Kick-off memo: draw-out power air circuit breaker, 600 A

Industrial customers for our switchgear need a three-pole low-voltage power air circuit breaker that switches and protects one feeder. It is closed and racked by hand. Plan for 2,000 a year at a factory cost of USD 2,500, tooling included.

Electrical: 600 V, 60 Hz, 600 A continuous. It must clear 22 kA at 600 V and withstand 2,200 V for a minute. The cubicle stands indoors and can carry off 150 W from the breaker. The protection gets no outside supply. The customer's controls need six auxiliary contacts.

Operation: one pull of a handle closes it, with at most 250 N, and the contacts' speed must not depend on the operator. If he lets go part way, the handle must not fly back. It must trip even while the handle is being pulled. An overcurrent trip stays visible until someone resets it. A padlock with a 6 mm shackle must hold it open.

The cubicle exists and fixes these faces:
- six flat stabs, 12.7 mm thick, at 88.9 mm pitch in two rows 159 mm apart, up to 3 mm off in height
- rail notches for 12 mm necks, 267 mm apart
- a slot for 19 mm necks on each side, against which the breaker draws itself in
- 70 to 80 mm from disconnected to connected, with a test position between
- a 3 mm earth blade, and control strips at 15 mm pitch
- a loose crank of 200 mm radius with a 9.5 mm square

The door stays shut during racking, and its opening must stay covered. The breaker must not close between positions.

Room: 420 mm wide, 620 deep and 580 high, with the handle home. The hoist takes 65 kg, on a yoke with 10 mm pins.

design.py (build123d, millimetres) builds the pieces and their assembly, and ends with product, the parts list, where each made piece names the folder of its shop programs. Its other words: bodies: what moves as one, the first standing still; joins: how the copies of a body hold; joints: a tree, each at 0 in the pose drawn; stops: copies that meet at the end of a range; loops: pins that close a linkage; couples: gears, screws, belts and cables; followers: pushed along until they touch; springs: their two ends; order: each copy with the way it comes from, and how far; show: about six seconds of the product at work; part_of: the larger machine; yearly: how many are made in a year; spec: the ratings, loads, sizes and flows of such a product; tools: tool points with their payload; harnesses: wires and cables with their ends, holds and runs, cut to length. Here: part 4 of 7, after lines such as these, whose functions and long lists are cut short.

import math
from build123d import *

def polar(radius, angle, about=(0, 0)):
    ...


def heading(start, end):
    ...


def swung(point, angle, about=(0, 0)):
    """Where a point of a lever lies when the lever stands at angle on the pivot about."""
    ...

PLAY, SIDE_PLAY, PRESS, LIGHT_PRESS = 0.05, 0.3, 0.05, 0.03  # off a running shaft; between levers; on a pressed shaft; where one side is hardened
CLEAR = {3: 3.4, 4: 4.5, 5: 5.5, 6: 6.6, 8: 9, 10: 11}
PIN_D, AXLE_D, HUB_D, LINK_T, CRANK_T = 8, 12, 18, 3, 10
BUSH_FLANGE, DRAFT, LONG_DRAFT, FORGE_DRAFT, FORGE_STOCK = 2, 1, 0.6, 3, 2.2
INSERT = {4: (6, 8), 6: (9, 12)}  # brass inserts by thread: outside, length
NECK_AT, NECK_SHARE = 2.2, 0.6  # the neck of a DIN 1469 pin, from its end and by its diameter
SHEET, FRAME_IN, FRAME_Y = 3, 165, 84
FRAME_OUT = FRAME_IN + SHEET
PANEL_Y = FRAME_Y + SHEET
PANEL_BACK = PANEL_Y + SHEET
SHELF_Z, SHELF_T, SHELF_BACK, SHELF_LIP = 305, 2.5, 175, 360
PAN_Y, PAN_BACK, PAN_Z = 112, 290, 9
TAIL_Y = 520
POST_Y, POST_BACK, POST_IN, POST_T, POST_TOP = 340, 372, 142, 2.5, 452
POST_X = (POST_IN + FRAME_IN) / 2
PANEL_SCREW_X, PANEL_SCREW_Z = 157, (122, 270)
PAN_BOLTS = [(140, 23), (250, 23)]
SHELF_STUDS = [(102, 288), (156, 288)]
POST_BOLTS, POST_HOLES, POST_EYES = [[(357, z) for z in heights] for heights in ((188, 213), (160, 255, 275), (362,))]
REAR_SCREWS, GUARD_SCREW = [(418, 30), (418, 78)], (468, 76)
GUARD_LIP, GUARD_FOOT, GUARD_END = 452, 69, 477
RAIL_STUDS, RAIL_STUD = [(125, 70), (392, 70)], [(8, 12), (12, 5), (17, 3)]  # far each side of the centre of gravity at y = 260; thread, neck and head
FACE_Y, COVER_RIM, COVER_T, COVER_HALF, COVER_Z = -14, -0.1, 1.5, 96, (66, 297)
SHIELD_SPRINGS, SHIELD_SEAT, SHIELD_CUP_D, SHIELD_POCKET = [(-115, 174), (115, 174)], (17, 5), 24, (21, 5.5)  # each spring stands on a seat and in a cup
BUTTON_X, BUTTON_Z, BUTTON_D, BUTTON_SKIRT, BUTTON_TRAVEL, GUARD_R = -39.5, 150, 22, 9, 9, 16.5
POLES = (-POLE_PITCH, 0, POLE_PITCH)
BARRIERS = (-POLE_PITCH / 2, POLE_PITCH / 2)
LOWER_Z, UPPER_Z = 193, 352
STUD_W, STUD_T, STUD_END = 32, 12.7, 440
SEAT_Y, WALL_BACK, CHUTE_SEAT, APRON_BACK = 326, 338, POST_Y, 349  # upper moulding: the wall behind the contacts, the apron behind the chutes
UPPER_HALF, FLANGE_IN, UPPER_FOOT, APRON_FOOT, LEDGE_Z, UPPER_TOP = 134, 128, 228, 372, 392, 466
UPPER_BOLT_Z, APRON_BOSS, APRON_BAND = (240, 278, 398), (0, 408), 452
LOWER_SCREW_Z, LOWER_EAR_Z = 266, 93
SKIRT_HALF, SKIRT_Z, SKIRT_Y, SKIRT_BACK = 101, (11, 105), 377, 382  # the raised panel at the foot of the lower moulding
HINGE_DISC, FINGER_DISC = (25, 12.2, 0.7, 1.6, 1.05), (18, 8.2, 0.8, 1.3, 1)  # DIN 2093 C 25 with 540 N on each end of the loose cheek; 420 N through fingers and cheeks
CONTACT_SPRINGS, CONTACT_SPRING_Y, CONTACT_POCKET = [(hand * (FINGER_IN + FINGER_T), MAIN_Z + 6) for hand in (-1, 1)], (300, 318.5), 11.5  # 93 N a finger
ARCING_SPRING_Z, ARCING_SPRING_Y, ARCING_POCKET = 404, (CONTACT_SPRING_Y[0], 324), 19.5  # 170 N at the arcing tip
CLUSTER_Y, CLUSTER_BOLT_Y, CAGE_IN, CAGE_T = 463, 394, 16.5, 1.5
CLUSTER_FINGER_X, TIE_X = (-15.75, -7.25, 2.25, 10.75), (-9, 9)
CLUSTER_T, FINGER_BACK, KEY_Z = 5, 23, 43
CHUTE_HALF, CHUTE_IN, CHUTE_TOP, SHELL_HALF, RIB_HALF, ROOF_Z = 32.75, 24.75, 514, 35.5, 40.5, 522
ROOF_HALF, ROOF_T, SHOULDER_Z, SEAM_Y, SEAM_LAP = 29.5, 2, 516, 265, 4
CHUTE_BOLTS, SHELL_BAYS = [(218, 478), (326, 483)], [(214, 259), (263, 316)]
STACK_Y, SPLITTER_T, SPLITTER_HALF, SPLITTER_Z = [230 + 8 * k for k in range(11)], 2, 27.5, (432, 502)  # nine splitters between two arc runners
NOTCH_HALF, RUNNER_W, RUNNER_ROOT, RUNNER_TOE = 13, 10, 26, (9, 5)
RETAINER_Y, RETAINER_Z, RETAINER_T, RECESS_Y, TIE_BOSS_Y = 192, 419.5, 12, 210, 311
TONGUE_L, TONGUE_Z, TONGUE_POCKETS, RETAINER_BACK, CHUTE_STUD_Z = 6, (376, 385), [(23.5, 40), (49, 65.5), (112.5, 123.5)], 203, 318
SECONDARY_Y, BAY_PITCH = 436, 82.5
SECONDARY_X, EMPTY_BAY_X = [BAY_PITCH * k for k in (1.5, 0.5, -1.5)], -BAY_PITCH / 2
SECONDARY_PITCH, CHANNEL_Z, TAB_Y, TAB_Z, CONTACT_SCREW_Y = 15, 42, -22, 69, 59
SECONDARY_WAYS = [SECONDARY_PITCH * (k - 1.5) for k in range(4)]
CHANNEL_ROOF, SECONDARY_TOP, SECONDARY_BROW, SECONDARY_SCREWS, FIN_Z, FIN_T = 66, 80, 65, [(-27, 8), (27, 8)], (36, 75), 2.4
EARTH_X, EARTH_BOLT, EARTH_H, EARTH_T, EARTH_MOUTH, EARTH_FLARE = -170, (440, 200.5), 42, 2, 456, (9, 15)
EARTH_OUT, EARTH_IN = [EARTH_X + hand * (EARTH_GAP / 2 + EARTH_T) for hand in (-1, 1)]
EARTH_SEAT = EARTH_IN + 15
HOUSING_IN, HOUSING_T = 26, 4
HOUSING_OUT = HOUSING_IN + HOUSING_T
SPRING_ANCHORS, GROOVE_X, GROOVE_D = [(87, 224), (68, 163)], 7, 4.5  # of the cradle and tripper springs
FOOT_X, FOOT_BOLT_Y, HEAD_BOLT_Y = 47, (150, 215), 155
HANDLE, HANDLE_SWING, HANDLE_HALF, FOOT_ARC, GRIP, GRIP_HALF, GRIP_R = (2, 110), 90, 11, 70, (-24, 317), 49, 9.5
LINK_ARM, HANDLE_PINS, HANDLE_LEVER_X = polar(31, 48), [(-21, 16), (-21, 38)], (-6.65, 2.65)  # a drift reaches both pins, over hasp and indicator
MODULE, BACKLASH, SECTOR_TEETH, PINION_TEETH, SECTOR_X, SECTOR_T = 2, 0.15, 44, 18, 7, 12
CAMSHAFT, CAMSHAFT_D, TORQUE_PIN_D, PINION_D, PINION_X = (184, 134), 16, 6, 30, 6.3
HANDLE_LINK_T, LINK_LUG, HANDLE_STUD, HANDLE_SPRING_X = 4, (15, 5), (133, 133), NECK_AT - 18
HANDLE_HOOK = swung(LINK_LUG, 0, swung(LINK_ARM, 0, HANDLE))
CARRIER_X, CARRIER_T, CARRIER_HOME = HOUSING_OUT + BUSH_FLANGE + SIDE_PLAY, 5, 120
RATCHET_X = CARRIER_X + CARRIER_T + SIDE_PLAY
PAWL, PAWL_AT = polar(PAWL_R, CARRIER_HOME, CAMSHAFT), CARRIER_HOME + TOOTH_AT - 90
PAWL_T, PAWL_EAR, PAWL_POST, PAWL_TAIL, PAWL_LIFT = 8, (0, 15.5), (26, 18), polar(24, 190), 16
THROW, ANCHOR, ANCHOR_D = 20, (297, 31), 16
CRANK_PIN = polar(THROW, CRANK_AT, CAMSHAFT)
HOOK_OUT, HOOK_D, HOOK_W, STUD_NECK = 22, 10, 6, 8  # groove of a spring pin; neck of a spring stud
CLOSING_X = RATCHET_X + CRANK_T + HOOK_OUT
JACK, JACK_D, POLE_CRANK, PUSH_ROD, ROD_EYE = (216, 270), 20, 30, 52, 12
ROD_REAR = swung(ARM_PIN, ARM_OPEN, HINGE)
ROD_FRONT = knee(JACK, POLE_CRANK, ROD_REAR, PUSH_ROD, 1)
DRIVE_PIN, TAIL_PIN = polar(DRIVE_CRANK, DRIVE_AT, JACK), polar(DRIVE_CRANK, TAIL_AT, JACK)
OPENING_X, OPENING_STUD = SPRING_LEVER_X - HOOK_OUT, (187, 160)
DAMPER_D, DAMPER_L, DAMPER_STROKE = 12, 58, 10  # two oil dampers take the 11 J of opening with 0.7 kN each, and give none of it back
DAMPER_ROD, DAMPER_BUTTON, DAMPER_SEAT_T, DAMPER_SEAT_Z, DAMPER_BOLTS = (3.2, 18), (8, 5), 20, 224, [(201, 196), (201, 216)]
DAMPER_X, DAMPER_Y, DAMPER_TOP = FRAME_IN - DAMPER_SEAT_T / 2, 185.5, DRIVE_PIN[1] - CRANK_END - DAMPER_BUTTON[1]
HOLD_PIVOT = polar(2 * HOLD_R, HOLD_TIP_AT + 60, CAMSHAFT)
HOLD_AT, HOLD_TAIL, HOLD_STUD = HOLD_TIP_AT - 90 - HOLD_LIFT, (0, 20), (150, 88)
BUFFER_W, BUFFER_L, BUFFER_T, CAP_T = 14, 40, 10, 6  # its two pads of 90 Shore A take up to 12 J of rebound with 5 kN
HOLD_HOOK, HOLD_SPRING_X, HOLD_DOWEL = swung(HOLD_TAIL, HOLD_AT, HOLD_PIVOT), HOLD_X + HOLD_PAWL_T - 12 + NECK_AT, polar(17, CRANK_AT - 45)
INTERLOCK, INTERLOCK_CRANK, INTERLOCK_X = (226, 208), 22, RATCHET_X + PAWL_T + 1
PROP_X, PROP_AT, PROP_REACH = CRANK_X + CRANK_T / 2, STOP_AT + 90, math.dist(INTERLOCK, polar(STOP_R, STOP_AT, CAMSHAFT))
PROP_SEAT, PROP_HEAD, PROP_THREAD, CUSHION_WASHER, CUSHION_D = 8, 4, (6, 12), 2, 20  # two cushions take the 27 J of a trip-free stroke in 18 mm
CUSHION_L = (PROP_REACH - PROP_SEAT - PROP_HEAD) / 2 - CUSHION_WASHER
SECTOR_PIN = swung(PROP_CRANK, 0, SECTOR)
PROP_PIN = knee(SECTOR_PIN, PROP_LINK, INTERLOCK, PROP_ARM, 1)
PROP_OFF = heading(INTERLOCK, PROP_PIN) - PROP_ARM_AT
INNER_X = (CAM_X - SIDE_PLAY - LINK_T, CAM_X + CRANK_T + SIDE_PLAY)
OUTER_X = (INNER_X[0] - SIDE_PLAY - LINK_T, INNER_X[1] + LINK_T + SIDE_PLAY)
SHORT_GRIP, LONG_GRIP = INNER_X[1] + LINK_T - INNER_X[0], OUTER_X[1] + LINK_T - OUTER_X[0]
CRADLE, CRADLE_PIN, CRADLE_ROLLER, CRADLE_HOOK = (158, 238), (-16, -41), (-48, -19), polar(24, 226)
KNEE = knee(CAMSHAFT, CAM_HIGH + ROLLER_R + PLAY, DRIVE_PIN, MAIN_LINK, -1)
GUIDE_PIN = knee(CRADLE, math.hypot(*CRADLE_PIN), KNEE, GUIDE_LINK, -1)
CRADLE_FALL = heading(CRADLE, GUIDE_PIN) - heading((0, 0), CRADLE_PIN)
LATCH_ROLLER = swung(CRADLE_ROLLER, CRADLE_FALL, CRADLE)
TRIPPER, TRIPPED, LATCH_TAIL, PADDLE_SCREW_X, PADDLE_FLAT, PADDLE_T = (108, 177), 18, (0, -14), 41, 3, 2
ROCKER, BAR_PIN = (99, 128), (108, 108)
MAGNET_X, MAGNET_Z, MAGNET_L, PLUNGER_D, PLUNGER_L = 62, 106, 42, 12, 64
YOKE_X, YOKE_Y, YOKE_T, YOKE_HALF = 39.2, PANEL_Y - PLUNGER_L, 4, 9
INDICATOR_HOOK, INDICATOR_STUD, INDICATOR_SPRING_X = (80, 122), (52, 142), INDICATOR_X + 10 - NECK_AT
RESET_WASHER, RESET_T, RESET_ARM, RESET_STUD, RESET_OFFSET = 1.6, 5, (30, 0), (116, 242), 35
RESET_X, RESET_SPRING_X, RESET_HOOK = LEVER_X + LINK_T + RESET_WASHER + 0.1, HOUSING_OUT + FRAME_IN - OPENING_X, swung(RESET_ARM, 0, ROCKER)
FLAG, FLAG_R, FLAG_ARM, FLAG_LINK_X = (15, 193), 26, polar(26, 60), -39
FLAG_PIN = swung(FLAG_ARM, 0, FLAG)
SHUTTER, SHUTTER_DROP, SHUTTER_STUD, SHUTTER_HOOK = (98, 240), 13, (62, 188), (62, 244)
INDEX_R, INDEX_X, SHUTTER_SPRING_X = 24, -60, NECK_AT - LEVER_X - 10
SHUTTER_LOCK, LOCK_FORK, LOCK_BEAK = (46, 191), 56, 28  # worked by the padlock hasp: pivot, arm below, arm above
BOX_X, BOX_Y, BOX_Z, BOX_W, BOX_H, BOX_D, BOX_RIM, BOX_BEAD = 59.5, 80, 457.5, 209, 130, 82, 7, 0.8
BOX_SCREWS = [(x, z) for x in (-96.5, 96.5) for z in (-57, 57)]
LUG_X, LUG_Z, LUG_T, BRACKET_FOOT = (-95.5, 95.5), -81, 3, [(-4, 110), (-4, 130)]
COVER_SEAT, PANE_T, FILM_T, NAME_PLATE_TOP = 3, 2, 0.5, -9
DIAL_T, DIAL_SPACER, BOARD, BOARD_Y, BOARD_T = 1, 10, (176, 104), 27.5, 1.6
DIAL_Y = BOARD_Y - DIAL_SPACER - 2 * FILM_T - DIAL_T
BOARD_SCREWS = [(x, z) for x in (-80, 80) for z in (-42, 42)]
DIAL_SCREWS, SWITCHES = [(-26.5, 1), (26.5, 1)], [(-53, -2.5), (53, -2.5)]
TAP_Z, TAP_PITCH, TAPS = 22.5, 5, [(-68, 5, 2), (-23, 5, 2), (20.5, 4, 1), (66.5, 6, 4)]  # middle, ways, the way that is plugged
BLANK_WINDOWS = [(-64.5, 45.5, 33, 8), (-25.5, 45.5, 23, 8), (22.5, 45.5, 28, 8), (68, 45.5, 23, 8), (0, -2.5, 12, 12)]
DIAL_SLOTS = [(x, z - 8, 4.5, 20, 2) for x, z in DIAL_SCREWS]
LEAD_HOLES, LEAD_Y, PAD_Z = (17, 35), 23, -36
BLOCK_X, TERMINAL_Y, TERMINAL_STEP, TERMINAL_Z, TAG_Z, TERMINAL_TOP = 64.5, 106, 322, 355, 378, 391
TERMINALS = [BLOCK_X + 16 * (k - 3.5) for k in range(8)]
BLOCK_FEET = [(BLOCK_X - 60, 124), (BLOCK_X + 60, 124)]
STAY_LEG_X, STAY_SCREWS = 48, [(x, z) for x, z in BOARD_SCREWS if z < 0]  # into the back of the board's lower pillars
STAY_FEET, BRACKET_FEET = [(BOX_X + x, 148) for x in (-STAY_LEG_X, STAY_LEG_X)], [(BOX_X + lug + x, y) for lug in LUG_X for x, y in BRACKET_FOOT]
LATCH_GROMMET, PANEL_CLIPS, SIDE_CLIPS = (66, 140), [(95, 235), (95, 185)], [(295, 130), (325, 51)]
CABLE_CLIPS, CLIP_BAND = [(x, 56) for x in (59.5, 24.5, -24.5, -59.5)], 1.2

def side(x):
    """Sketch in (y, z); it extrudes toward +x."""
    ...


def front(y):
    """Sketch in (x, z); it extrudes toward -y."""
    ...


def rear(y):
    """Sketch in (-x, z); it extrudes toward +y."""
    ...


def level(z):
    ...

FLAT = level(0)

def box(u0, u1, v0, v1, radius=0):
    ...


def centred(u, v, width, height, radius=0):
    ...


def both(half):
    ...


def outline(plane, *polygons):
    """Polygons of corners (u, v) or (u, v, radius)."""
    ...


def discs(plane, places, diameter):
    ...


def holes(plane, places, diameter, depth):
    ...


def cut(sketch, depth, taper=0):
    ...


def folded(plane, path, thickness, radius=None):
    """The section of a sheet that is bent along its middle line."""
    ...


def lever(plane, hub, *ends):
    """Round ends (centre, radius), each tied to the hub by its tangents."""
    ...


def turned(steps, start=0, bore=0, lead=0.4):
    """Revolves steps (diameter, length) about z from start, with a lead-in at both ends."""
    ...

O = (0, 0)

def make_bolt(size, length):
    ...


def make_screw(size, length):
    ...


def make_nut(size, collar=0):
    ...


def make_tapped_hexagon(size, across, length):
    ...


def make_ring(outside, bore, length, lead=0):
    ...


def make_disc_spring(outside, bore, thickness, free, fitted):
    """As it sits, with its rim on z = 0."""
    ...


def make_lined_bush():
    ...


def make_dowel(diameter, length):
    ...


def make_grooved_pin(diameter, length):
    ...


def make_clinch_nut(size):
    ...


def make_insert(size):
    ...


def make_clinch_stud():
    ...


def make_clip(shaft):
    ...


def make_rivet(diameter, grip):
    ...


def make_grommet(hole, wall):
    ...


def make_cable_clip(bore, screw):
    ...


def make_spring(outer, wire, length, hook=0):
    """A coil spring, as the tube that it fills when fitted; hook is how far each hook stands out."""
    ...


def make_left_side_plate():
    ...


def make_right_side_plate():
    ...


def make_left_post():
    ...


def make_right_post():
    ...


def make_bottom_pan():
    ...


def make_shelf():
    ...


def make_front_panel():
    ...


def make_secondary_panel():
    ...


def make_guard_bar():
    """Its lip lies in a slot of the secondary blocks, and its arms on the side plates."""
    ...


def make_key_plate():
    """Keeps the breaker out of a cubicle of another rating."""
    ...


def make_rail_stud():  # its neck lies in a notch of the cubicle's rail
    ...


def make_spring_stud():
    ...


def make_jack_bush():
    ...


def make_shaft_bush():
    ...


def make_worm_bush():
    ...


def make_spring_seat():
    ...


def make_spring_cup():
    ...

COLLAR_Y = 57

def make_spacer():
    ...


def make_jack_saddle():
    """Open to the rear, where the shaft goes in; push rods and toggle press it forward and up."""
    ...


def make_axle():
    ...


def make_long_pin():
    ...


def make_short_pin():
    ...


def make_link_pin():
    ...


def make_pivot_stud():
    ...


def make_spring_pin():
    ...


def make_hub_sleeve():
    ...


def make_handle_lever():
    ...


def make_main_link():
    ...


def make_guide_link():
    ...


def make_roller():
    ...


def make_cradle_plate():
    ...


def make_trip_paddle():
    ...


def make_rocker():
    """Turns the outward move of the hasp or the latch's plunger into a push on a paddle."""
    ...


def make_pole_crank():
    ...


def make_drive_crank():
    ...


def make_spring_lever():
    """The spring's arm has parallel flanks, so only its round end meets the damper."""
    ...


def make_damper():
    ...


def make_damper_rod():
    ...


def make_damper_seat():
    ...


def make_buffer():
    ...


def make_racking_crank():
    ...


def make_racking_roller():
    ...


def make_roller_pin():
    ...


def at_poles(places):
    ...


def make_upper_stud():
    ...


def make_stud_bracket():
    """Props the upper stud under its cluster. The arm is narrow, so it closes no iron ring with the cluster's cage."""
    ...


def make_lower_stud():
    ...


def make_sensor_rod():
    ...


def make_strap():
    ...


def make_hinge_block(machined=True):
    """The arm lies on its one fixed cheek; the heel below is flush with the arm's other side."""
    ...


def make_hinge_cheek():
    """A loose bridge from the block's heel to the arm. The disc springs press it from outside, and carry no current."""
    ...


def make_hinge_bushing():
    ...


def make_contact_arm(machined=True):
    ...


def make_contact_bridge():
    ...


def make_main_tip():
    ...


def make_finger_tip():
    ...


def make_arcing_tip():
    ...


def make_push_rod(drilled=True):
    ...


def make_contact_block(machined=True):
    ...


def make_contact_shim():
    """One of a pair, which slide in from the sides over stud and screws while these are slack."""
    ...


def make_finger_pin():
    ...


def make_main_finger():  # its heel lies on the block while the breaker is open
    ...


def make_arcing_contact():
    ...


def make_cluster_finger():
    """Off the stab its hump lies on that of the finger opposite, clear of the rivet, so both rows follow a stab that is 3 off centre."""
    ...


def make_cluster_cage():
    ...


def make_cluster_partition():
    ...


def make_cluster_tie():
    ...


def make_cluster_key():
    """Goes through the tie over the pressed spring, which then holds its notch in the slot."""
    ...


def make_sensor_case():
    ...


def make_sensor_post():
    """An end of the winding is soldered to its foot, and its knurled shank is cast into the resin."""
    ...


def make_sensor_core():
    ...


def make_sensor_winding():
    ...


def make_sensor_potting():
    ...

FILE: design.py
# ---------------------------------------------------------------- arc chutes, about the middle of a pole
def liner_rooms():
    """The recess for the retainer, and the arc chamber, which clears the open arm by 5 degrees"""
    chamber = [(225.5, 330), (220.5, 358, 5), (217.5, 391, 5), (213, 402, 5), (215, 428, 5), (224, 446, 5), (224, 520), (320, 520), (320, 470, 3), (333, 455, 3), (333, 330)]
    recess = box(200, RECESS_Y, RETAINER_Z - RETAINER_T / 2 - 0.7, RETAINER_Z + RETAINER_T / 2 + 0.7)
    return [extrude(outline(side(0), corners), depth, taper=DRAFT, mode=Mode.PRIVATE) for corners, depth in ((chamber, CHUTE_IN), (recess, 26))]

def chute_liner(hand):
    face = [(221, 335, 2), (217, 355, 10), (208, 372, 8), (215, 388, 8), (205, 402, 6), (205, 431, 6), (214, 445, 8), (204, 478, 6), (207, CHUTE_TOP, 2)]
    vent = [(223, CHUTE_TOP), (223, CHUTE_TOP - 6, 2), (314, CHUTE_TOP - 6, 2), (314, CHUTE_TOP)]
    low, high = TONGUE_Z[0] + 0.2, TONGUE_Z[1] + 0.2
    tongue = [(SEAT_Y - 1, high, 0.8), (SEAT_Y + TONGUE_L, high, 2), (SEAT_Y + TONGUE_L, low, 2), (SEAT_Y - 1, low, 0.8)]
    back = [(CHUTE_SEAT - 2, CHUTE_TOP, 8), (CHUTE_SEAT, UPPER_TOP), (CHUTE_SEAT, LEDGE_Z), (SEAT_Y - 1, LEDGE_Z, 1), *tongue, (SEAT_Y - 1, 335, 2)]
    cored = [box(211, 219, 485, 504, 2), [(211, 471, 2), (215, 456, 1.5), (219, 456, 1.5), (219, 471, 2)], box(325, 333, 490, 508, 2), box(326, 334, 467, 476, 2)]
    with BuildPart() as liner:
        extrude(outline(side(0), face + vent + back), CHUTE_HALF, taper=DRAFT)
        add(liner_rooms(), mode=Mode.SUBTRACT)
        cut(outline(side(0), *cored), CHUTE_IN, taper=DRAFT)
        cut(outline(side(CHUTE_IN), *[box(y - 0.1, y + SPLITTER_T + 0.1, SPLITTER_Z[0], SPLITTER_Z[1] + 0.2) for y in STACK_Y]), SPLITTER_HALF + 0.1 - CHUTE_IN)
        cut(discs(side(0), CHUTE_BOLTS, CLEAR[4] + 0.7), CHUTE_HALF, taper=LONG_DRAFT)
        if hand < 0:
            mirror(about=Plane.YZ, mode=Mode.REPLACE)
    return liner.part


def make_left_chute_liner():
    return chute_liner(-1)


def make_right_chute_liner():
    return chute_liner(1)


def shell_rooms():
    """What the liner fills, and the ducts that lead the gas out under the roof's edges."""
    rooms = [(box(0, TAIL_Y, LEDGE_Z, CHUTE_TOP), CHUTE_HALF), *[(box(fore + 0.5, aft - 0.5, UPPER_TOP, ROOF_Z - ROOF_T, 2), ROOF_HALF) for fore, aft in SHELL_BAYS]]
    return [extrude(outline(side(0), corners), depth, taper=DRAFT, mode=Mode.PRIVATE) for corners, depth in rooms]


def seam_share(hand, play=0):
    """Where this half laps over the middle: the left one with the rear of its roof, the right one with the rest."""
    with BuildSketch(side(0), mode=Mode.PRIVATE) as lap:
        add(outline(FLAT, box(RETAINER_Y, CHUTE_SEAT, CHUTE_TOP - 2, ROOF_Z + 2)))
        add(outline(FLAT, box(SEAM_Y + hand * play, TAIL_Y, ROOF_Z - ROOF_T - 1 + hand * play, ROOF_Z + 5)), mode=Mode.SUBTRACT if hand > 0 else Mode.INTERSECT)
    return lap.sketch


def seam_notch(hand):
    return extrude(seam_share(-hand, 0.15), SEAM_LAP + 0.15, taper=DRAFT, mode=Mode.PRIVATE)


def chute_shell(hand):
    (fore, middle), (_, aft) = SHELL_BAYS
    foot, knee_z, end, over, (lug_y, lug_z) = 430, 472, aft + 4, ROOF_Z + 5, CHUTE_BOLTS[1]
    edge = [(fore - 4, ROOF_Z, 1), (fore - 4, knee_z), (240, foot), (end + 5, foot), (end + 5, ROOF_Z)]
    fields = [[(fore, over), (fore, knee_z + 1), (248, foot - 5), (middle, foot - 5), (middle, over)], box(*SHELL_BAYS[1], foot - 5, over)]
    with BuildPart() as shell:
        extrude(outline(side(0), edge), RIB_HALF, taper=DRAFT)
        extrude(outline(front(TAIL_Y), [(-1, 0), (RIB_HALF, 0), (RIB_HALF, ROOF_Z + 0.2, 6.5), (-1, ROOF_Z + 0.2)]), TAIL_Y, mode=Mode.INTERSECT)
        with BuildPart(mode=Mode.SUBTRACT):  # leaves three ribs and a collar on a round-shouldered hood
            extrude(outline(side(RIB_HALF), *fields), ROOF_HALF - RIB_HALF, taper=DRAFT)
            extrude(outline(side(RIB_HALF), box(end - 1, end + 20, foot - 5, over)), -RIB_HALF, taper=DRAFT)
            cut(outline(front(TAIL_Y), [(0, 0), (SHELL_HALF, 0), (SHELL_HALF, SHOULDER_Z, 5), (0, SHOULDER_Z + 0.7)]), TAIL_Y)
        extrude(outline(side(CHUTE_HALF), [(end - 2, lug_z - 16), (lug_y + 7, lug_z - 6, 4), (lug_y + 7, lug_z + 6, 4), (end - 2, lug_z + 16)]), 5.5, taper=DRAFT)
        cut(lever(side(RIB_HALF), (CHUTE_BOLTS[1], 5), ((lug_y + 10, lug_z), 5)) + discs(side(RIB_HALF), CHUTE_BOLTS[:1], 10), SHELL_HALF - RIB_HALF, taper=DRAFT)
        add(shell_rooms(), mode=Mode.SUBTRACT)
        add(seam_notch(hand), mode=Mode.SUBTRACT)
        extrude(shell.faces().group_by(Axis.X)[0], SEAM_LAP, taper=DRAFT)
        holes(side(0), CHUTE_BOLTS, CLEAR[4], RIB_HALF)
        if hand < 0:
            mirror(about=Plane.YZ, mode=Mode.REPLACE)
    return shell.part


def make_left_chute_shell():
    return chute_shell(-1)


def make_right_chute_shell():
    return chute_shell(1)


def make_splitter():
    height = SPLITTER_Z[1] - SPLITTER_Z[0]
    with BuildPart() as plate:
        extrude(outline(FLAT, both([(1.5, 42, 1), (NOTCH_HALF, 0, 1), (SPLITTER_HALF, 0, 1), (SPLITTER_HALF, height, 1)])), SPLITTER_T)
    return plate.part


def make_arc_runner():
    """An end plate of the stack. Its tongue takes the arc's root from a contact's horn, and leads it up behind the splitters."""
    height, relief = SPLITTER_Z[1] - SPLITTER_Z[0], RUNNER_ROOT + 4
    with BuildPart() as runner:
        extrude(outline(front(0), both([(NOTCH_HALF - 4, relief, 1), (NOTCH_HALF, 0, 1), (SPLITTER_HALF, 0, 1), (SPLITTER_HALF, height, 1)])), SPLITTER_T / 2, both=True)
        extrude(folded(side(0), [(0, relief + 1), (0, RUNNER_ROOT), RUNNER_TOE], SPLITTER_T), RUNNER_W / 2, both=True)
    return runner.part


def make_chute_retainer():
    pads = RECESS_Y - 0.4
    with BuildPart() as bar:
        extrude(outline(FLAT, both([(77, RETAINER_Y, 3), (77, pads, 1), (65, pads, 1), (65, RETAINER_BACK, 3.5), (24, RETAINER_BACK, 3.5), (24, pads, 1)])), RETAINER_T / 2, both=True)
        holes(rear(RETAINER_Y), [(x, 0) for x in BARRIERS], CLEAR[6], 12)
    return bar.part


def make_chute_stay():
    foot, head = SHELF_BACK + SHEET / 2, RETAINER_BACK + SHEET / 2
    with BuildPart() as stay:
        extrude(folded(side(0), [(foot, CHUTE_STUD_Z - 8), (foot, CHUTE_STUD_Z + 12), (head, RETAINER_Z - 13.5), (head, RETAINER_Z + 8)], SHEET), 7, both=True)
        holes(rear(SHELF_BACK), [(0, CHUTE_STUD_Z)], CLEAR[6], SHEET)
        holes(rear(RETAINER_BACK), [(0, RETAINER_Z)], CLEAR[6], SHEET)
    return stay.part


# ---------------------------------------------------------------- secondary contacts, from the panel's rear face
def screw_wells():
    """From the top of a secondary block down to the seats of its contacts."""
    return extrude(outline(level(SECONDARY_TOP), *[centred(x, CONTACT_SCREW_Y, 12, 8, 1) for x in SECONDARY_WAYS]), CHANNEL_Z - SECONDARY_TOP, taper=LONG_DRAFT, mode=Mode.PRIVATE)


def lip_slot():
    """Across the top of a secondary block, for the guard bar."""
    lip = GUARD_LIP - SECONDARY_Y
    return extrude(outline(level(SECONDARY_TOP), box(-BAY_PITCH, BAY_PITCH, lip - 5, lip + 2.5)), GUARD_FOOT - 0.5 - SECONDARY_TOP, taper=DRAFT, mode=Mode.PRIVATE)


def make_secondary_block():
    length, foot, top = 92, 8, level(SECONDARY_TOP)
    channels = [box(x - 5.25, x + 5.25, CHANNEL_Z, CHANNEL_ROOF, 0.3) for x in SECONDARY_WAYS]
    (sill, crest), floor, edge, half = FIN_Z, CHANNEL_Z - 0.7, 2 * SECONDARY_PITCH + FIN_T / 2, (SECONDARY_PITCH - FIN_T) / 2
    troughs = [corner for x in reversed(SECONDARY_WAYS) for corner in ((x + half, crest), (x + half, floor), (x - half, floor), (x - half, crest))]
    comb = [(-edge, sill), (edge, sill), (edge, crest), *troughs, (-edge, crest)]
    with BuildPart() as block:
        extrude(outline(rear(0), box(-32.5, 32.5, foot, SECONDARY_TOP + 4, 2)), length, taper=LONG_DRAFT)
        cut(outline(side(-33), [(0, SECONDARY_TOP), (SECONDARY_BROW, SECONDARY_TOP), (length, CHANNEL_ROOF + 4), (length, 90), (0, 90)]), 66)
        for plane in (front(CONTACT_SCREW_Y - 3), rear(CONTACT_SCREW_Y + 3)):
            cut(outline(plane, *channels), CONTACT_SCREW_Y, taper=-LONG_DRAFT)
        add([screw_wells(), lip_slot()], mode=Mode.SUBTRACT)
        extrude(outline(front(0), comb), 34, taper=LONG_DRAFT)  # a trough carries each strip through the panel, and bears it under its tab
        cut(outline(rear(0), box(-28, -2, foot + 4, CHANNEL_Z - 9, 3), box(2, 28, foot + 4, CHANNEL_Z - 9, 3)), length - 5, taper=LONG_DRAFT)
        cut(outline(top, *[[(x - 5.5, length + 1), (x, length - 9, 3), (x + 5.5, length + 1)] for x in SECONDARY_WAYS]), CHANNEL_ROOF - 2 - SECONDARY_TOP)
        holes(level(CHANNEL_Z), [(x, CONTACT_SCREW_Y) for x in SECONDARY_WAYS], 2.4, -7)
        holes(top, SECONDARY_SCREWS, 2.8, -11.5)
        extrude(discs(top, [(-16, 47), (16, 47)], 6), 0.3, taper=20)  # ejector pads
    return block.part


def make_secondary_contact():  # its tab takes a 6.3 x 0.8 receptacle; the cubicle's strip presses its crest down by 1 to 2
    floor = CHANNEL_Z + 0.4
    with BuildPart() as contact:
        extrude(folded(side(0), [(TAB_Y, TAB_Z), (TAB_Y, floor), (89, floor), (89, floor + 9), (76, floor + 17), (66, floor + 14)], 0.8, 2.5), 4.8, both=True)
        extrude(outline(FLAT, both([(3.15, TAB_Y - 5), (3.15, 5, 2), (6, 10), (6, 100)])), SECONDARY_TOP, mode=Mode.INTERSECT)
        holes(level(CHANNEL_Z), [(0, CONTACT_SCREW_Y)], 3.1, 1)
    return contact.part


# ---------------------------------------------------------------- trip unit
def notched(half_width, half_height, radius):
    """The box's inside, round its corner bosses."""
    x, z = BOX_SCREWS[-1][0] - radius, BOX_SCREWS[-1][1] - radius
    return both([(x, -half_height, 3), (x, -z, radius), (half_width, -z, 3), (half_width, z, 3), (x, z, radius), (x, half_height, 3)])


BOX_ROOM = notched(BOX_W / 2 - 5, BOX_H / 2 - 5, 3.3)


def make_trip_case(drilled=True):
    floor, board, half, top, lug = BOX_D - 3.5, BOARD_Y + BOARD_T, BOX_W / 2 + BOX_BEAD, BOX_H / 2 + BOX_BEAD, LUG_X[1]
    flange = both([(lug - 9, -top, 3), (lug - 9, LUG_Z - 8, 4), (lug + 8, LUG_Z - 8, 4), (half, 4 - top, 20), (half, top, 4 + BOX_BEAD)])
    with BuildPart() as case:
        extrude(outline(front(BOX_RIM), centred(0, 0, BOX_W, BOX_H, 4)), BOX_RIM, taper=1.5)
        extrude(outline(rear(BOX_RIM), flange), LUG_T, taper=2)
        extrude(outline(rear(BOX_RIM + LUG_T), centred(0, 0, BOX_W - 3, BOX_H - 3, 13)), BOX_D - BOX_RIM - LUG_T, taper=1.5)
        fillet(case.edges().group_by(Axis.Y)[-1], 2.5)
        for face, radius in ((1, 0.6), (2, 1)):
            fillet(case.faces().filter_by(Axis.Y).sort_by(Axis.Y)[face].inner_wires()[0].edges(), radius)
        cut(outline(rear(0), centred(0, 0, BOX_W - 6.5, BOX_H - 6.5, 2)), COVER_SEAT, taper=4)
        cut(outline(rear(COVER_SEAT), BOX_ROOM), floor - COVER_SEAT, taper=1.5)
        cut(discs(rear(COVER_SEAT), BOX_SCREWS, 3.3), 9, taper=1.5)  # cored leads thin the corners
        extrude(discs(rear(board), BOARD_SCREWS, 6.5), floor - board, taper=-DRAFT)
        fillet(case.edges().filter_by_position(Axis.Y, floor - 0.01, floor + 0.01), 0.8)
        if drilled:
            holes(rear(board), BOARD_SCREWS, 3, 9)
            holes(rear(COVER_SEAT), BOX_SCREWS, 4, 11)
            holes(front(BOX_D), STAY_SCREWS, 4, 12)
            holes(rear(BOX_RIM), [(x, LUG_Z) for x in LUG_X], CLEAR[6], LUG_T)
            holes(level(-BOX_H / 2), [(x, LEAD_Y) for x in LEAD_HOLES], 8, 8)
    return case.part


PANE = centred(0, 0, BOX_W - 7.6, BOX_H - 7.6, 2)


def make_trip_cover():
    with BuildPart() as cover:
        extrude(outline(FLAT, PANE), PANE_T)
        holes(FLAT, BOX_SCREWS, CLEAR[4], PANE_T)
    return cover.part


def make_name_plate():
    with BuildPart() as plate:
        extrude(outline(FLAT, [*PANE[:2], *[(x, NAME_PLATE_TOP, 0.5) for x, _, _ in PANE[2:]]]), FILM_T)
        holes(FLAT, BOX_SCREWS, CLEAR[4], FILM_T)
    return plate.part


def tap_width(ways):
    return ways * TAP_PITCH + 3


def dial_sheet(thickness, windows):
    with BuildPart() as sheet:
        with BuildSketch():
            add(outline(FLAT, BOX_ROOM))
            offset(amount=-0.8)
        extrude(amount=thickness)
        cut(outline(FLAT, *[centred(x, TAP_Z, tap_width(ways) + 0.6, 8.6) for x, ways, _ in TAPS], *[centred(*at, 12.6, 12.6) for at in SWITCHES], *[centred(*window) for window in windows]), thickness)
        holes(FLAT, DIAL_SCREWS, CLEAR[3], thickness)
    return sheet.part


def make_dial_plate():
    return dial_sheet(DIAL_T, BLANK_WINDOWS + DIAL_SLOTS)


def make_blanking_sheet():
    """Closes the windows of functions that aren't fitted."""
    return dial_sheet(FILM_T, DIAL_SLOTS)


def make_dial_insulator():
    return dial_sheet(FILM_T, [])


def make_trip_board():
    with BuildPart() as board:
        extrude(outline(FLAT, centred(0, 0, *BOARD)), BOARD_T)
        holes(FLAT, BOARD_SCREWS + DIAL_SCREWS, 3.2, BOARD_T)
    return board.part


TAP_H = BOARD_Y - DIAL_Y + 1


def tap_way(ways, way):
    return (way - (ways - 1) / 2) * TAP_PITCH


def make_tap_block(ways):
    with BuildPart() as block:
        extrude(outline(FLAT, centred(0, 0, tap_width(ways), 8, 0.5)), TAP_H)
        holes(level(TAP_H), [(tap_way(ways, way), 0) for way in range(ways)], 2.5, -9)
    return block.part


def make_tap_plug():
    """Its knob reaches nearly to the cover, which keeps it from shaking out."""
    with BuildPart() as plug:
        turned([(2.52, 8), (5, BOARD_Y - TAP_H - COVER_SEAT - 6.5), (8.5, 6)], start=-8)
    return plug.part


def make_range_switch():
    with BuildPart() as switch:
        extrude(outline(FLAT, centred(0, 0, 12, 12, 0.5)), TAP_H - 3)
        turned([(6, TAP_H + 1)])
        extrude(discs(Plane((0, 0, TAP_H - 1), z_dir=(0, *polar(1, 78))), [O], 2.2), 9, taper=-2.5)
    return switch.part


def make_trip_bracket():
    face, foot = BOX_Y + BOX_RIM - SHEET / 2, SHELF_Z + SHEET / 2
    with BuildPart() as bracket:
        extrude(folded(side(-9.5), [(face, BOX_Z + LUG_Z + 10), (face, foot), (139, foot)], SHEET), 22)
        holes(front(BOX_Y + BOX_RIM), [(0, BOX_Z + LUG_Z)], CLEAR[6], SHEET)
        holes(level(SHELF_Z), BRACKET_FOOT, CLEAR[5], SHEET)
    return bracket.part


def make_trip_stay():
    """An arch behind the terminal block, which takes the box's weight off its two lugs."""
    back, (reach, screw), bolt = front(BOX_Y + BOX_D + SHEET), STAY_SCREWS[1], STAY_FEET[0][1]
    leg, foot, knee_z, top, outer, inner = BOX_Y + BOX_D + SHEET / 2, SHELF_Z + SHEET / 2, SHELF_Z + 12, BOX_Z + screw + 7, STAY_LEG_X + 10, STAY_LEG_X - 10
    with BuildPart() as stay:
        extrude(outline(back, both([(inner, top - 20, 8), (inner, knee_z), (outer, knee_z), (outer, top - 42, 8), (reach + 7, top - 13, 4), (reach + 7, top, 4)])), SHEET)
        for x in (-STAY_LEG_X, STAY_LEG_X):
            extrude(folded(side(x), [(leg, knee_z), (leg, foot), (bolt - 8, foot)], SHEET), 10, both=True)
            holes(level(SHELF_Z), [(x, bolt)], CLEAR[5], SHEET)
        holes(back, [(x, BOX_Z + z) for x, z in STAY_SCREWS], CLEAR[4], SHEET)
    return stay.part


def make_terminal_block():
    pitch, heel = TERMINALS[1] - TERMINALS[0], TERMINAL_Y + 4
    section = [(heel, SHELF_Z), (132, SHELF_Z), (131.8, SHELF_Z + 5), (TERMINAL_Y + 11.5, SHELF_Z + 5, 1.5), (TERMINAL_Y + 10.5, TERMINAL_TOP, 1), (TERMINAL_Y, TERMINAL_TOP), (TERMINAL_Y, TERMINAL_STEP), (heel, TERMINAL_STEP - 2)]
    with BuildPart() as block:
        extrude(outline(side(BLOCK_X), section), 76, both=True)
        extrude(outline(level(SHELF_Z), centred(BLOCK_X, TERMINAL_Y, 152, 80)), TERMINAL_TOP - SHELF_Z, taper=LONG_DRAFT, mode=Mode.INTERSECT)
        extrude(outline(front(TERMINAL_Y), *[centred(BLOCK_X + pitch * (k - 4), 357, 3, 30, 1) for k in range(9)]), 8, taper=2)
        holes(front(TERMINAL_Y), [(x, TERMINAL_Z) for x in TERMINALS], INSERT[4][0], -INSERT[4][1])
        holes(level(SHELF_Z), BLOCK_FEET, CLEAR[5], 5)
    return block.part


def make_terminal_link():
    with BuildPart() as link:
        extrude(outline(FLAT, both([(6, -6, 1), (6, 6, 1), (2, 8, 1), (2, TAG_Z - TERMINAL_Z + 3, 1.5)])), 1)
        holes(FLAT, [O], CLEAR[4], 1)
    return link.part


# ---------------------------------------------------------------- places
LEFT, RIGHT, FORE, AFT, DOWN, UP = (-1, 0, 0), (1, 0, 0), (0, -1, 0), (0, 1, 0), (0, 0, -1), (0, 0, 1)
HANDS = (-1, 1)


def on_x(x, at, angle=0):
    """For a flat or turned piece: its z axis across the breaker, its sketch in the side elevation."""
    return Pos(x, *at) * Location(Plane.YZ) * Rot(0, 0, angle)


def on_y(x, y, z):
    return Location(Plane((x, y, z), x_dir=UP, z_dir=AFT))


def aim(x, y, z, way):
    return Location(Plane((x, y, z), x_dir=AFT if way[0] else RIGHT, z_dir=way))


def in_box(x, depth, z, way=FORE):
    return aim(BOX_X + x, BOX_Y + depth, BOX_Z + z, way)


def in_latch(height=0):
    return aim(MAGNET_X, PANEL_Y - height, MAGNET_Z, FORE)


def on_prop(reach):
    """Along the stop prop, from the interlock shaft."""
    return on_x(PROP_X, INTERLOCK, PROP_OFF + PROP_AT) * Rot(0, 90, 0) * Pos(0, 0, reach)


def behind_pawl(reach):
    """In line with the holding pawl, behind its axle."""
    return Location(Plane((-HOUSING_OUT - 1 - BUFFER_W / 2, *polar(-reach, HOLD_AT, HOLD_PIVOT)), x_dir=RIGHT, z_dir=(0, *polar(1, HOLD_AT))))


def across(hub, length):
    """A cross pin in the middle of a hub."""
    return hub * Rot(0, 90, 0) * Pos(0, 0, -length / 2)


def clipped(x, at, pushed_from=90):
    return on_x(x + 0.02, at, pushed_from + 180)


def hooked(outer, wire, first, second, places, a, pin_a, b, pin_b):
    """Tension springs at each x of places, their hooks round the pins at a and b."""
    return outer, wire, first, second, [((x, *polar(pin_a / 2 + 0.75 * wire, heading(b, a), a)), (x, *polar(pin_b / 2 + 0.75 * wire, heading(a, b), b))) for x in places]


# Coil springs: outside, wire, the bodies at the two ends, and the ends of each copy
SPRINGS = {
    "Closing spring": hooked(40, 5.3, "camshaft", "frame", (-CLOSING_X, CLOSING_X), CRANK_PIN, HOOK_D, ANCHOR, HOOK_D),
    "Opening spring": hooked(17, 2.2, "jack shaft", "frame", (-OPENING_X, OPENING_X), DRIVE_PIN, HOOK_D, OPENING_STUD, STUD_NECK),
    "Handle spring": hooked(18, 1.8, "handle link", "frame", [HANDLE_SPRING_X], HANDLE_HOOK, 5 * NECK_SHARE, HANDLE_STUD, 5 * NECK_SHARE),
    "Cradle spring": hooked(9, 1.1, "cradle", "frame", [GROOVE_X], swung(CRADLE_HOOK, CRADLE_FALL, CRADLE), 5 * NECK_SHARE, SPRING_ANCHORS[0], GROOVE_D),
    "Tripper spring": hooked(8, 0.9, "tripper bar", "frame", [GROOVE_X], swung(LATCH_TAIL, TRIPPED, TRIPPER), 5 * NECK_SHARE, SPRING_ANCHORS[1], GROOVE_D),
    "Shutter spring": hooked(8, 0.8, "shutter", "frame", [SHUTTER_SPRING_X], SHUTTER_HOOK, 4 * NECK_SHARE, SHUTTER_STUD, 5 * NECK_SHARE),
    "Pawl spring": hooked(6, 0.5, "pawl", "pawl carrier", [RATCHET_X + PAWL_T / 2], swung(PAWL_EAR, PAWL_AT, PAWL), 3.5, swung(PAWL_POST, PAWL_AT, PAWL), 4 * NECK_SHARE),
    "Holding spring": hooked(8, 1, "holding pawl", "frame", [HOLD_SPRING_X], HOLD_HOOK, 4 * NECK_SHARE, HOLD_STUD, 5 * NECK_SHARE),
    "Reset spring": hooked(15, 1.8, "reset lever", "frame", [RESET_SPRING_X], RESET_HOOK, 5 * NECK_SHARE, RESET_STUD, STUD_NECK),
    "Indicator spring": hooked(6, 0.7, "indicator", "frame", [INDICATOR_SPRING_X], INDICATOR_HOOK, 4 * NECK_SHARE, INDICATOR_STUD, 4 * NECK_SHARE),
    "Shield spring": (20, 1, "shield", "frame", [((x, COVER_T, z), (x, PANEL_Y - COVER_T + SHIELD_POCKET[1], z)) for x, z in SHIELD_SPRINGS]),
    "Button spring": (11.5, 0.9, "button", "frame", [((BUTTON_X, COLLAR_Y, BUTTON_Z), (BUTTON_X, PANEL_Y, BUTTON_Z))]),
    "Latch spring": (16, 1.6, "plunger", "frame", [((MAGNET_X, YOKE_Y, MAGNET_Z), (MAGNET_X, PANEL_Y - MAGNET_L, MAGNET_Z))]),
    "Earth spring": (9, 1.4, "frame", "frame", [((EARTH_IN, *EARTH_BOLT), (EARTH_SEAT, *EARTH_BOLT))]),
    "Cluster spring": (16, 2, "frame", "frame", [((pole + x, CLUSTER_Y, row + hand * FINGER_BACK), (pole + x, CLUSTER_Y, row + hand * KEY_Z)) for row in (LOWER_Z, UPPER_Z) for pole in POLES for x in TIE_X for hand in HANDS]),
    "Contact spring": (CONTACT_POCKET - 0.5, 2, [f"main fingers {k}" for k in (1, 1, 2, 2, 3, 3)], "frame", [[(x, y, z) for y in CONTACT_SPRING_Y] for x, z in at_poles(CONTACT_SPRINGS)]),
    "Arcing spring": (ARCING_POCKET - 0.5, 2.5, [f"arcing contact {k}" for k in (1, 2, 3)], "frame", [[(x, y, ARCING_SPRING_Z) for y in ARCING_SPRING_Y] for x in POLES]),
}
# Their active coils and free lengths; those that are shorter when free have hooks, and pull; their wound-in tension is counted as a shorter length
COILS = {"Closing spring": (18, 135), "Opening spring": (25, 77), "Handle spring": (30, 70), "Cradle spring": (25, 44), "Tripper spring": (25, 37), "Shutter spring": (34, 42),
         "Pawl spring": (24, 23), "Button spring": (9, 42), "Latch spring": (7, 40), "Earth spring": (5, 20), "Cluster spring": (5, 31), "Contact spring": (4, 20.6),
         "Arcing spring": (3.5, 28.2), "Holding spring": (24, 39), "Reset spring": (36, 76), "Indicator spring": (22, 23), "Shield spring": (6, 98)}


def springs(name):
    outer, wire, _, _, ends = SPRINGS[name]
    fitted, ways = math.dist(*ends[0]), [Vector(stop) - Vector(start) for start, stop in ends]
    coils, free = COILS[name]
    hooks = free < fitted
    spring = make_spring(outer, wire, fitted, min(outer - wire, (fitted - (coils + 1) * wire) / 2) if hooks else 0)
    return [Location(Plane(start, x_dir=way.cross(Vector(RIGHT)) if hooks else None, z_dir=way)) * spring for (start, _), way in zip(ends, ways)]


# P-clips: the bore, the screw, and the seat of each copy, with its x along the cable
P_CLIPS = {
    "Cable clip": (7.6, 4, [Plane((x, SKIRT_Y, z), LEFT, FORE) for x, z in CABLE_CLIPS]),
    "Panel clip": (10.5, 3, [Plane((x, PANEL_BACK, z), DOWN, AFT) for x, z in PANEL_CLIPS]),
    "Side clip": (13, 3, [Plane((FRAME_IN, *at), along, LEFT) for at, along in zip(SIDE_CLIPS, (DOWN, AFT))]),
}


def p_clips(name):
    bore, screw, seats = P_CLIPS[name]
    clip = make_cable_clip(bore, screw)
    return [Location(seat) * clip for seat in seats]


CLUSTERS = [Pos(x, CLUSTER_Y, row) for row in (LOWER_Z, UPPER_Z) for x in POLES]
CLUSTER_SEAT = Pos(0, CLUSTER_BOLT_Y - CLUSTER_Y, STUD_T / 2 + CAGE_T)
BOTH_JAWS = (Rot(0, 180, 0), Rot(0, 0, 0))
FLAG_CRANK_X = FLAG_LINK_X - SIDE_PLAY - CRANK_T
# Headed pins: the x under the head, and the place. Their clips are numbered in the same order.
LONG_PINS = [(OUTER_X[0], GUIDE_PIN), (OUTER_X[0], KNEE), *[(x - LONG_GRIP / 2, at) for at in (ROD_REAR, ROD_FRONT) for x in POLES]]
SHORT_PINS = [(INNER_X[0], LATCH_ROLLER, 1), (SECTOR_X + SHORT_GRIP, SECTOR_PIN, -1), (INNER_X[0] + SHORT_GRIP, DRIVE_PIN, -1), (SECTOR_X + SHORT_GRIP, PROP_PIN, -1)]  # and the way it points
LINK_PINS = [(HANDLE_LEVER_X[0], swung(LINK_ARM, 0, HANDLE)), (CARRIER_X, PAWL), (FLAG_CRANK_X, FLAG_PIN), (FLAG_CRANK_X, TAIL_PIN)]
LEFT_STUDS = [ROCKER, SHUTTER, FLAG, SHUTTER_LOCK]
CUSHION_SEATS = (PROP_SEAT, PROP_SEAT + CUSHION_WASHER + CUSHION_L)
POST_NUTS = [((POST_Y, LOWER_EAR_Z), FORE), *[((POST_Y + POST_T, z), AFT) for z in UPPER_BOLT_Z]]
WAYS = [bay + x for bay in SECONDARY_X for x in SECONDARY_WAYS]

if __name__ == "__main__":
    bolt_6x12, bolt_6x20, clinch_6, clinch_stud = make_bolt(6, 12), make_bolt(6, 20), make_clinch_nut(6), make_clinch_stud()
    clinch_4, clinch_5, toothed_4, toothed_5, large_washer_8 = make_clinch_nut(4), make_clinch_nut(5), make_ring(8, 4.3, 0.5), make_ring(10, 5.3, 0.6), make_ring(24, 8.4, CUSHION_WASHER)
    bolt_8x16, bolt_8x30, bolt_8x45, bolt_10x25, bolt_10x30 = make_bolt(8, 16), make_bolt(8, 30), make_bolt(8, 45), make_bolt(10, 25), make_bolt(10, 30)
    screw_3x6, screw_4x6, screw_4x8, screw_4x10, screw_4x75 = make_screw(3, 6), make_screw(4, 6), make_screw(4, 8), make_screw(4, 10), make_screw(4, 75)
    screw_5x8, screw_6x16, screw_6x20, screw_6x25, tapping_3, tapping_4 = make_screw(5, 8), make_screw(6, 16), make_screw(6, 20), make_screw(6, 25), make_screw(2.9, 6.5), make_screw(3.5, 16)
    nut_4, nut_6, nut_8, lock_nut_5, lock_nut_6, lock_nut_8 = make_nut(4), make_nut(6), make_nut(8), make_nut(5, 1.5), make_nut(6, 1.8), make_nut(8, 2.4)
    washer_3, washer_4, washer_6, washer_8, large_washer_6 = make_ring(7, 3.2, 0.5), make_ring(9, 4.3, 0.8), make_ring(12, 6.4, 1.6), make_ring(16, 8.4, 1.6), make_ring(18, 6.4, 1.6)
    cone_washer_6, cone_washer_10 = make_ring(14, 6.4, 1.5), make_ring(23, 10.5, 2.5)

    pin_4x12, pin_4x20, pin_5x30, torque_pin, clip_8, clip_12 = make_grooved_pin(4, 12), make_grooved_pin(4, 20), make_grooved_pin(5, 30), make_grooved_pin(TORQUE_PIN_D, 30), make_clip(8), make_clip(12)
    rail_stud, spring_stud, jack_bush, shaft_bush, worm_bush, buffer = make_rail_stud(), make_spring_stud(), make_jack_bush(), make_shaft_bush(), make_worm_bush(), make_buffer()
    damper, damper_rod, damper_seat, saddle, lined_bush, bolt_6x10 = make_damper(), make_damper_rod(), make_damper_seat(), make_jack_saddle(), make_lined_bush(), make_bolt(6, 10)
    spring_seat, spring_cup, hinge_cheek, chute_stay, pin_4x30 = make_spring_seat(), make_spring_cup(), make_hinge_cheek(), make_chute_stay(), make_grooved_pin(4, 30)
    hinge_disc, finger_disc, shim, runner = make_disc_spring(*HINGE_DISC), make_disc_spring(*FINGER_DISC), make_contact_shim(), make_arc_runner()
    spacer, axle, hub_sleeve, pivot_stud, spring_pin, roller = make_spacer(), make_axle(), make_hub_sleeve(), make_pivot_stud(), make_spring_pin(), make_roller()
    long_pin, short_pin, link_pin, finger_pin = make_long_pin(), make_short_pin(), make_link_pin(), make_finger_pin()
    handle_lever, cradle_plate, guide_link, main_link, paddle, rocker = make_handle_lever(), make_cradle_plate(), make_guide_link(), make_main_link(), make_trip_paddle(), make_rocker()
    pole_crank, drive_crank, spring_lever = make_pole_crank(), make_drive_crank(), make_spring_lever()
    racking_crank, racking_roller, roller_pin = make_racking_crank(), make_racking_roller(), make_roller_pin()
    upper_stud, lower_stud, sensor_rod, strap, hinge_block, hinge_bushing = make_upper_stud(), make_lower_stud(), make_sensor_rod(), make_strap(), make_hinge_block(), make_hinge_bushing()
    arm, bridge, main_tip, finger_tip, arcing_tip, push_rod = make_contact_arm(), make_contact_bridge(), make_main_tip(), make_finger_tip(), make_arcing_tip(), make_push_rod()
    stud_bracket, contact_block, main_finger, arcing_contact = make_stud_bracket(), make_contact_block(), make_main_finger(), make_arcing_contact()
    cluster_finger, partition, cage, cluster_tie, key = make_cluster_finger(), make_cluster_partition(), make_cluster_cage(), make_cluster_tie(), make_cluster_key()
    cage_rivet, plate_rivet, insert_4, insert_6, sensor_post = make_rivet(4, 36), make_rivet(2, 2), make_insert(4), make_insert(6), make_sensor_post()
    sensor_case, sensor_core, sensor_winding, sensor_potting = make_sensor_case(), make_sensor_core(), make_sensor_winding(), make_sensor_potting()
    left_liner, right_liner, left_shell, right_shell, splitter = make_left_chute_liner(), make_right_chute_liner(), make_left_chute_shell(), make_right_chute_shell(), make_splitter()
    secondary_block, secondary_contact, tie_rod, shelf_grommet = make_secondary_block(), make_secondary_contact(), make_dowel(6, 140), make_grommet(12, SHELF_T)
    trip_bracket, terminal_link, tap_plug, range_switch, dial_spacer, tap_block_5 = make_trip_bracket(), make_terminal_link(), make_tap_plug(), make_range_switch(), make_tapped_hexagon(3, 5.5, DIAL_SPACER), make_tap_block(5)

    assembly = Compound(children=[
        make_left_side_plate(),  # Left side plate-1
        make_right_side_plate(),  # Right side plate-1
        make_left_post(),  # Left post-1
        make_right_post(),  # Right post-1
        make_bottom_pan(),  # Bottom pan-1
        make_shelf(),  # Shelf-1
        make_front_panel(),  # Front panel-1
        make_secondary_panel(),  # Secondary panel-1
        make_guard_bar(),  # Guard bar-1
        on_x(FRAME_OUT, (POST_BOLTS[0][0], EARTH_BOLT[1])) * make_key_plate(),  # Key plate-1
        *[aim(hand * FRAME_OUT, *at, (hand, 0, 0)) * bolt_6x12 for hand in HANDS for at in PAN_BOLTS],  # Pan bolt
        *[aim(hand * (FRAME_IN - SHEET), *at, (-hand, 0, 0)) * clinch_6 for hand in HANDS for at in PAN_BOLTS],  # Pan nut
        *[aim(hand * FOOT_X, y, PAN_Z - SHEET, DOWN) * clinch_6 for hand in HANDS for y in FOOT_BOLT_Y],  # Pan nut
        *[aim(hand * FRAME_OUT, *at, (-hand, 0, 0)) * clinch_stud for hand in HANDS for at in SHELF_STUDS],  # Shelf stud
        *[aim(hand * (FRAME_IN - SHELF_T), *at, (-hand, 0, 0)) * nut_6 for hand in HANDS for at in SHELF_STUDS],  # Shelf nut
        *[aim(hand * POST_X, *at, way) * clinch_6 for hand in HANDS for at, way in POST_NUTS],  # Moulding nut
        *[aim(hand * FRAME_OUT, *at, (hand, 0, 0)) * screw_5x8 for at in (*REAR_SCREWS, GUARD_SCREW) for hand in HANDS],  # Rear screw
        *[aim(hand * (FRAME_IN - SHEET), *at, (-hand, 0, 0)) * clinch_5 for at in (*REAR_SCREWS, GUARD_SCREW) for hand in HANDS],  # Rear nut
        *[aim(hand * PANEL_SCREW_X, FRAME_Y, z, FORE) * make_screw(5, 14) for hand in HANDS for z in PANEL_SCREW_Z],  # Panel screw
        *[on_y(hand * PANEL_SCREW_X, PANEL_BACK, z) * lock_nut_5 for hand in HANDS for z in PANEL_SCREW_Z],  # Panel nut
        *[aim(x, *at, way) * bolt_6x20 for x, way in ((-FRAME_OUT - EARTH_T, LEFT), (FRAME_OUT + SHEET, RIGHT)) for at in POST_BOLTS],  # Post bolt
        *[aim(x, *at, way) * lock_nut_6 for x, way in ((POST_T + EARTH_T - FRAME_IN, RIGHT), (FRAME_IN - POST_T, LEFT)) for at in POST_BOLTS],  # Post nut
        *[aim(hand * FRAME_OUT, *at, (hand, 0, 0)) * rail_stud for at in RAIL_STUDS for hand in HANDS],  # Rail stud
        *[on_x(x, O) * damper_seat for x in (-FRAME_IN, FRAME_IN - DAMPER_SEAT_T)],  # Damper seat
        *[Pos(hand * DAMPER_X, DAMPER_Y, DAMPER_TOP) * damper for hand in HANDS],  # Damper
        *[Pos(hand * DAMPER_X, DAMPER_Y, DAMPER_TOP) * damper_rod for hand in HANDS],  # Damper rod
        *[Pos(hand * DAMPER_X, DAMPER_Y, DAMPER_SEAT_Z) * make_tapped_hexagon(DAMPER_D, 14, 4) for hand in HANDS],  # Damper nut
        *[aim(hand * FRAME_OUT, *at, (hand, 0, 0)) * bolt_8x16 for hand in HANDS for at in DAMPER_BOLTS],  # Damper bolt
        *[aim(hand * FRAME_IN, *OPENING_STUD, (-hand, 0, 0)) * spring_stud for hand in HANDS],  # Spring stud
        *[aim(hand * FRAME_IN, *at, (-hand, 0, 0)) * nut_8 for at in RAIL_STUDS for hand in HANDS],  # Stud nut
        *[aim(hand * FRAME_OUT, *OPENING_STUD, (hand, 0, 0)) * nut_8 for hand in HANDS],  # Stud nut
        aim(HOUSING_OUT, *RESET_STUD, RIGHT) * spring_stud,  # Spring stud-3
        aim(HOUSING_IN, *RESET_STUD, LEFT) * nut_8,  # Stud nut-7
        *[aim(hand * FRAME_IN, *JACK, (hand, 0, 0)) * jack_bush for hand in HANDS],  # Jack bush
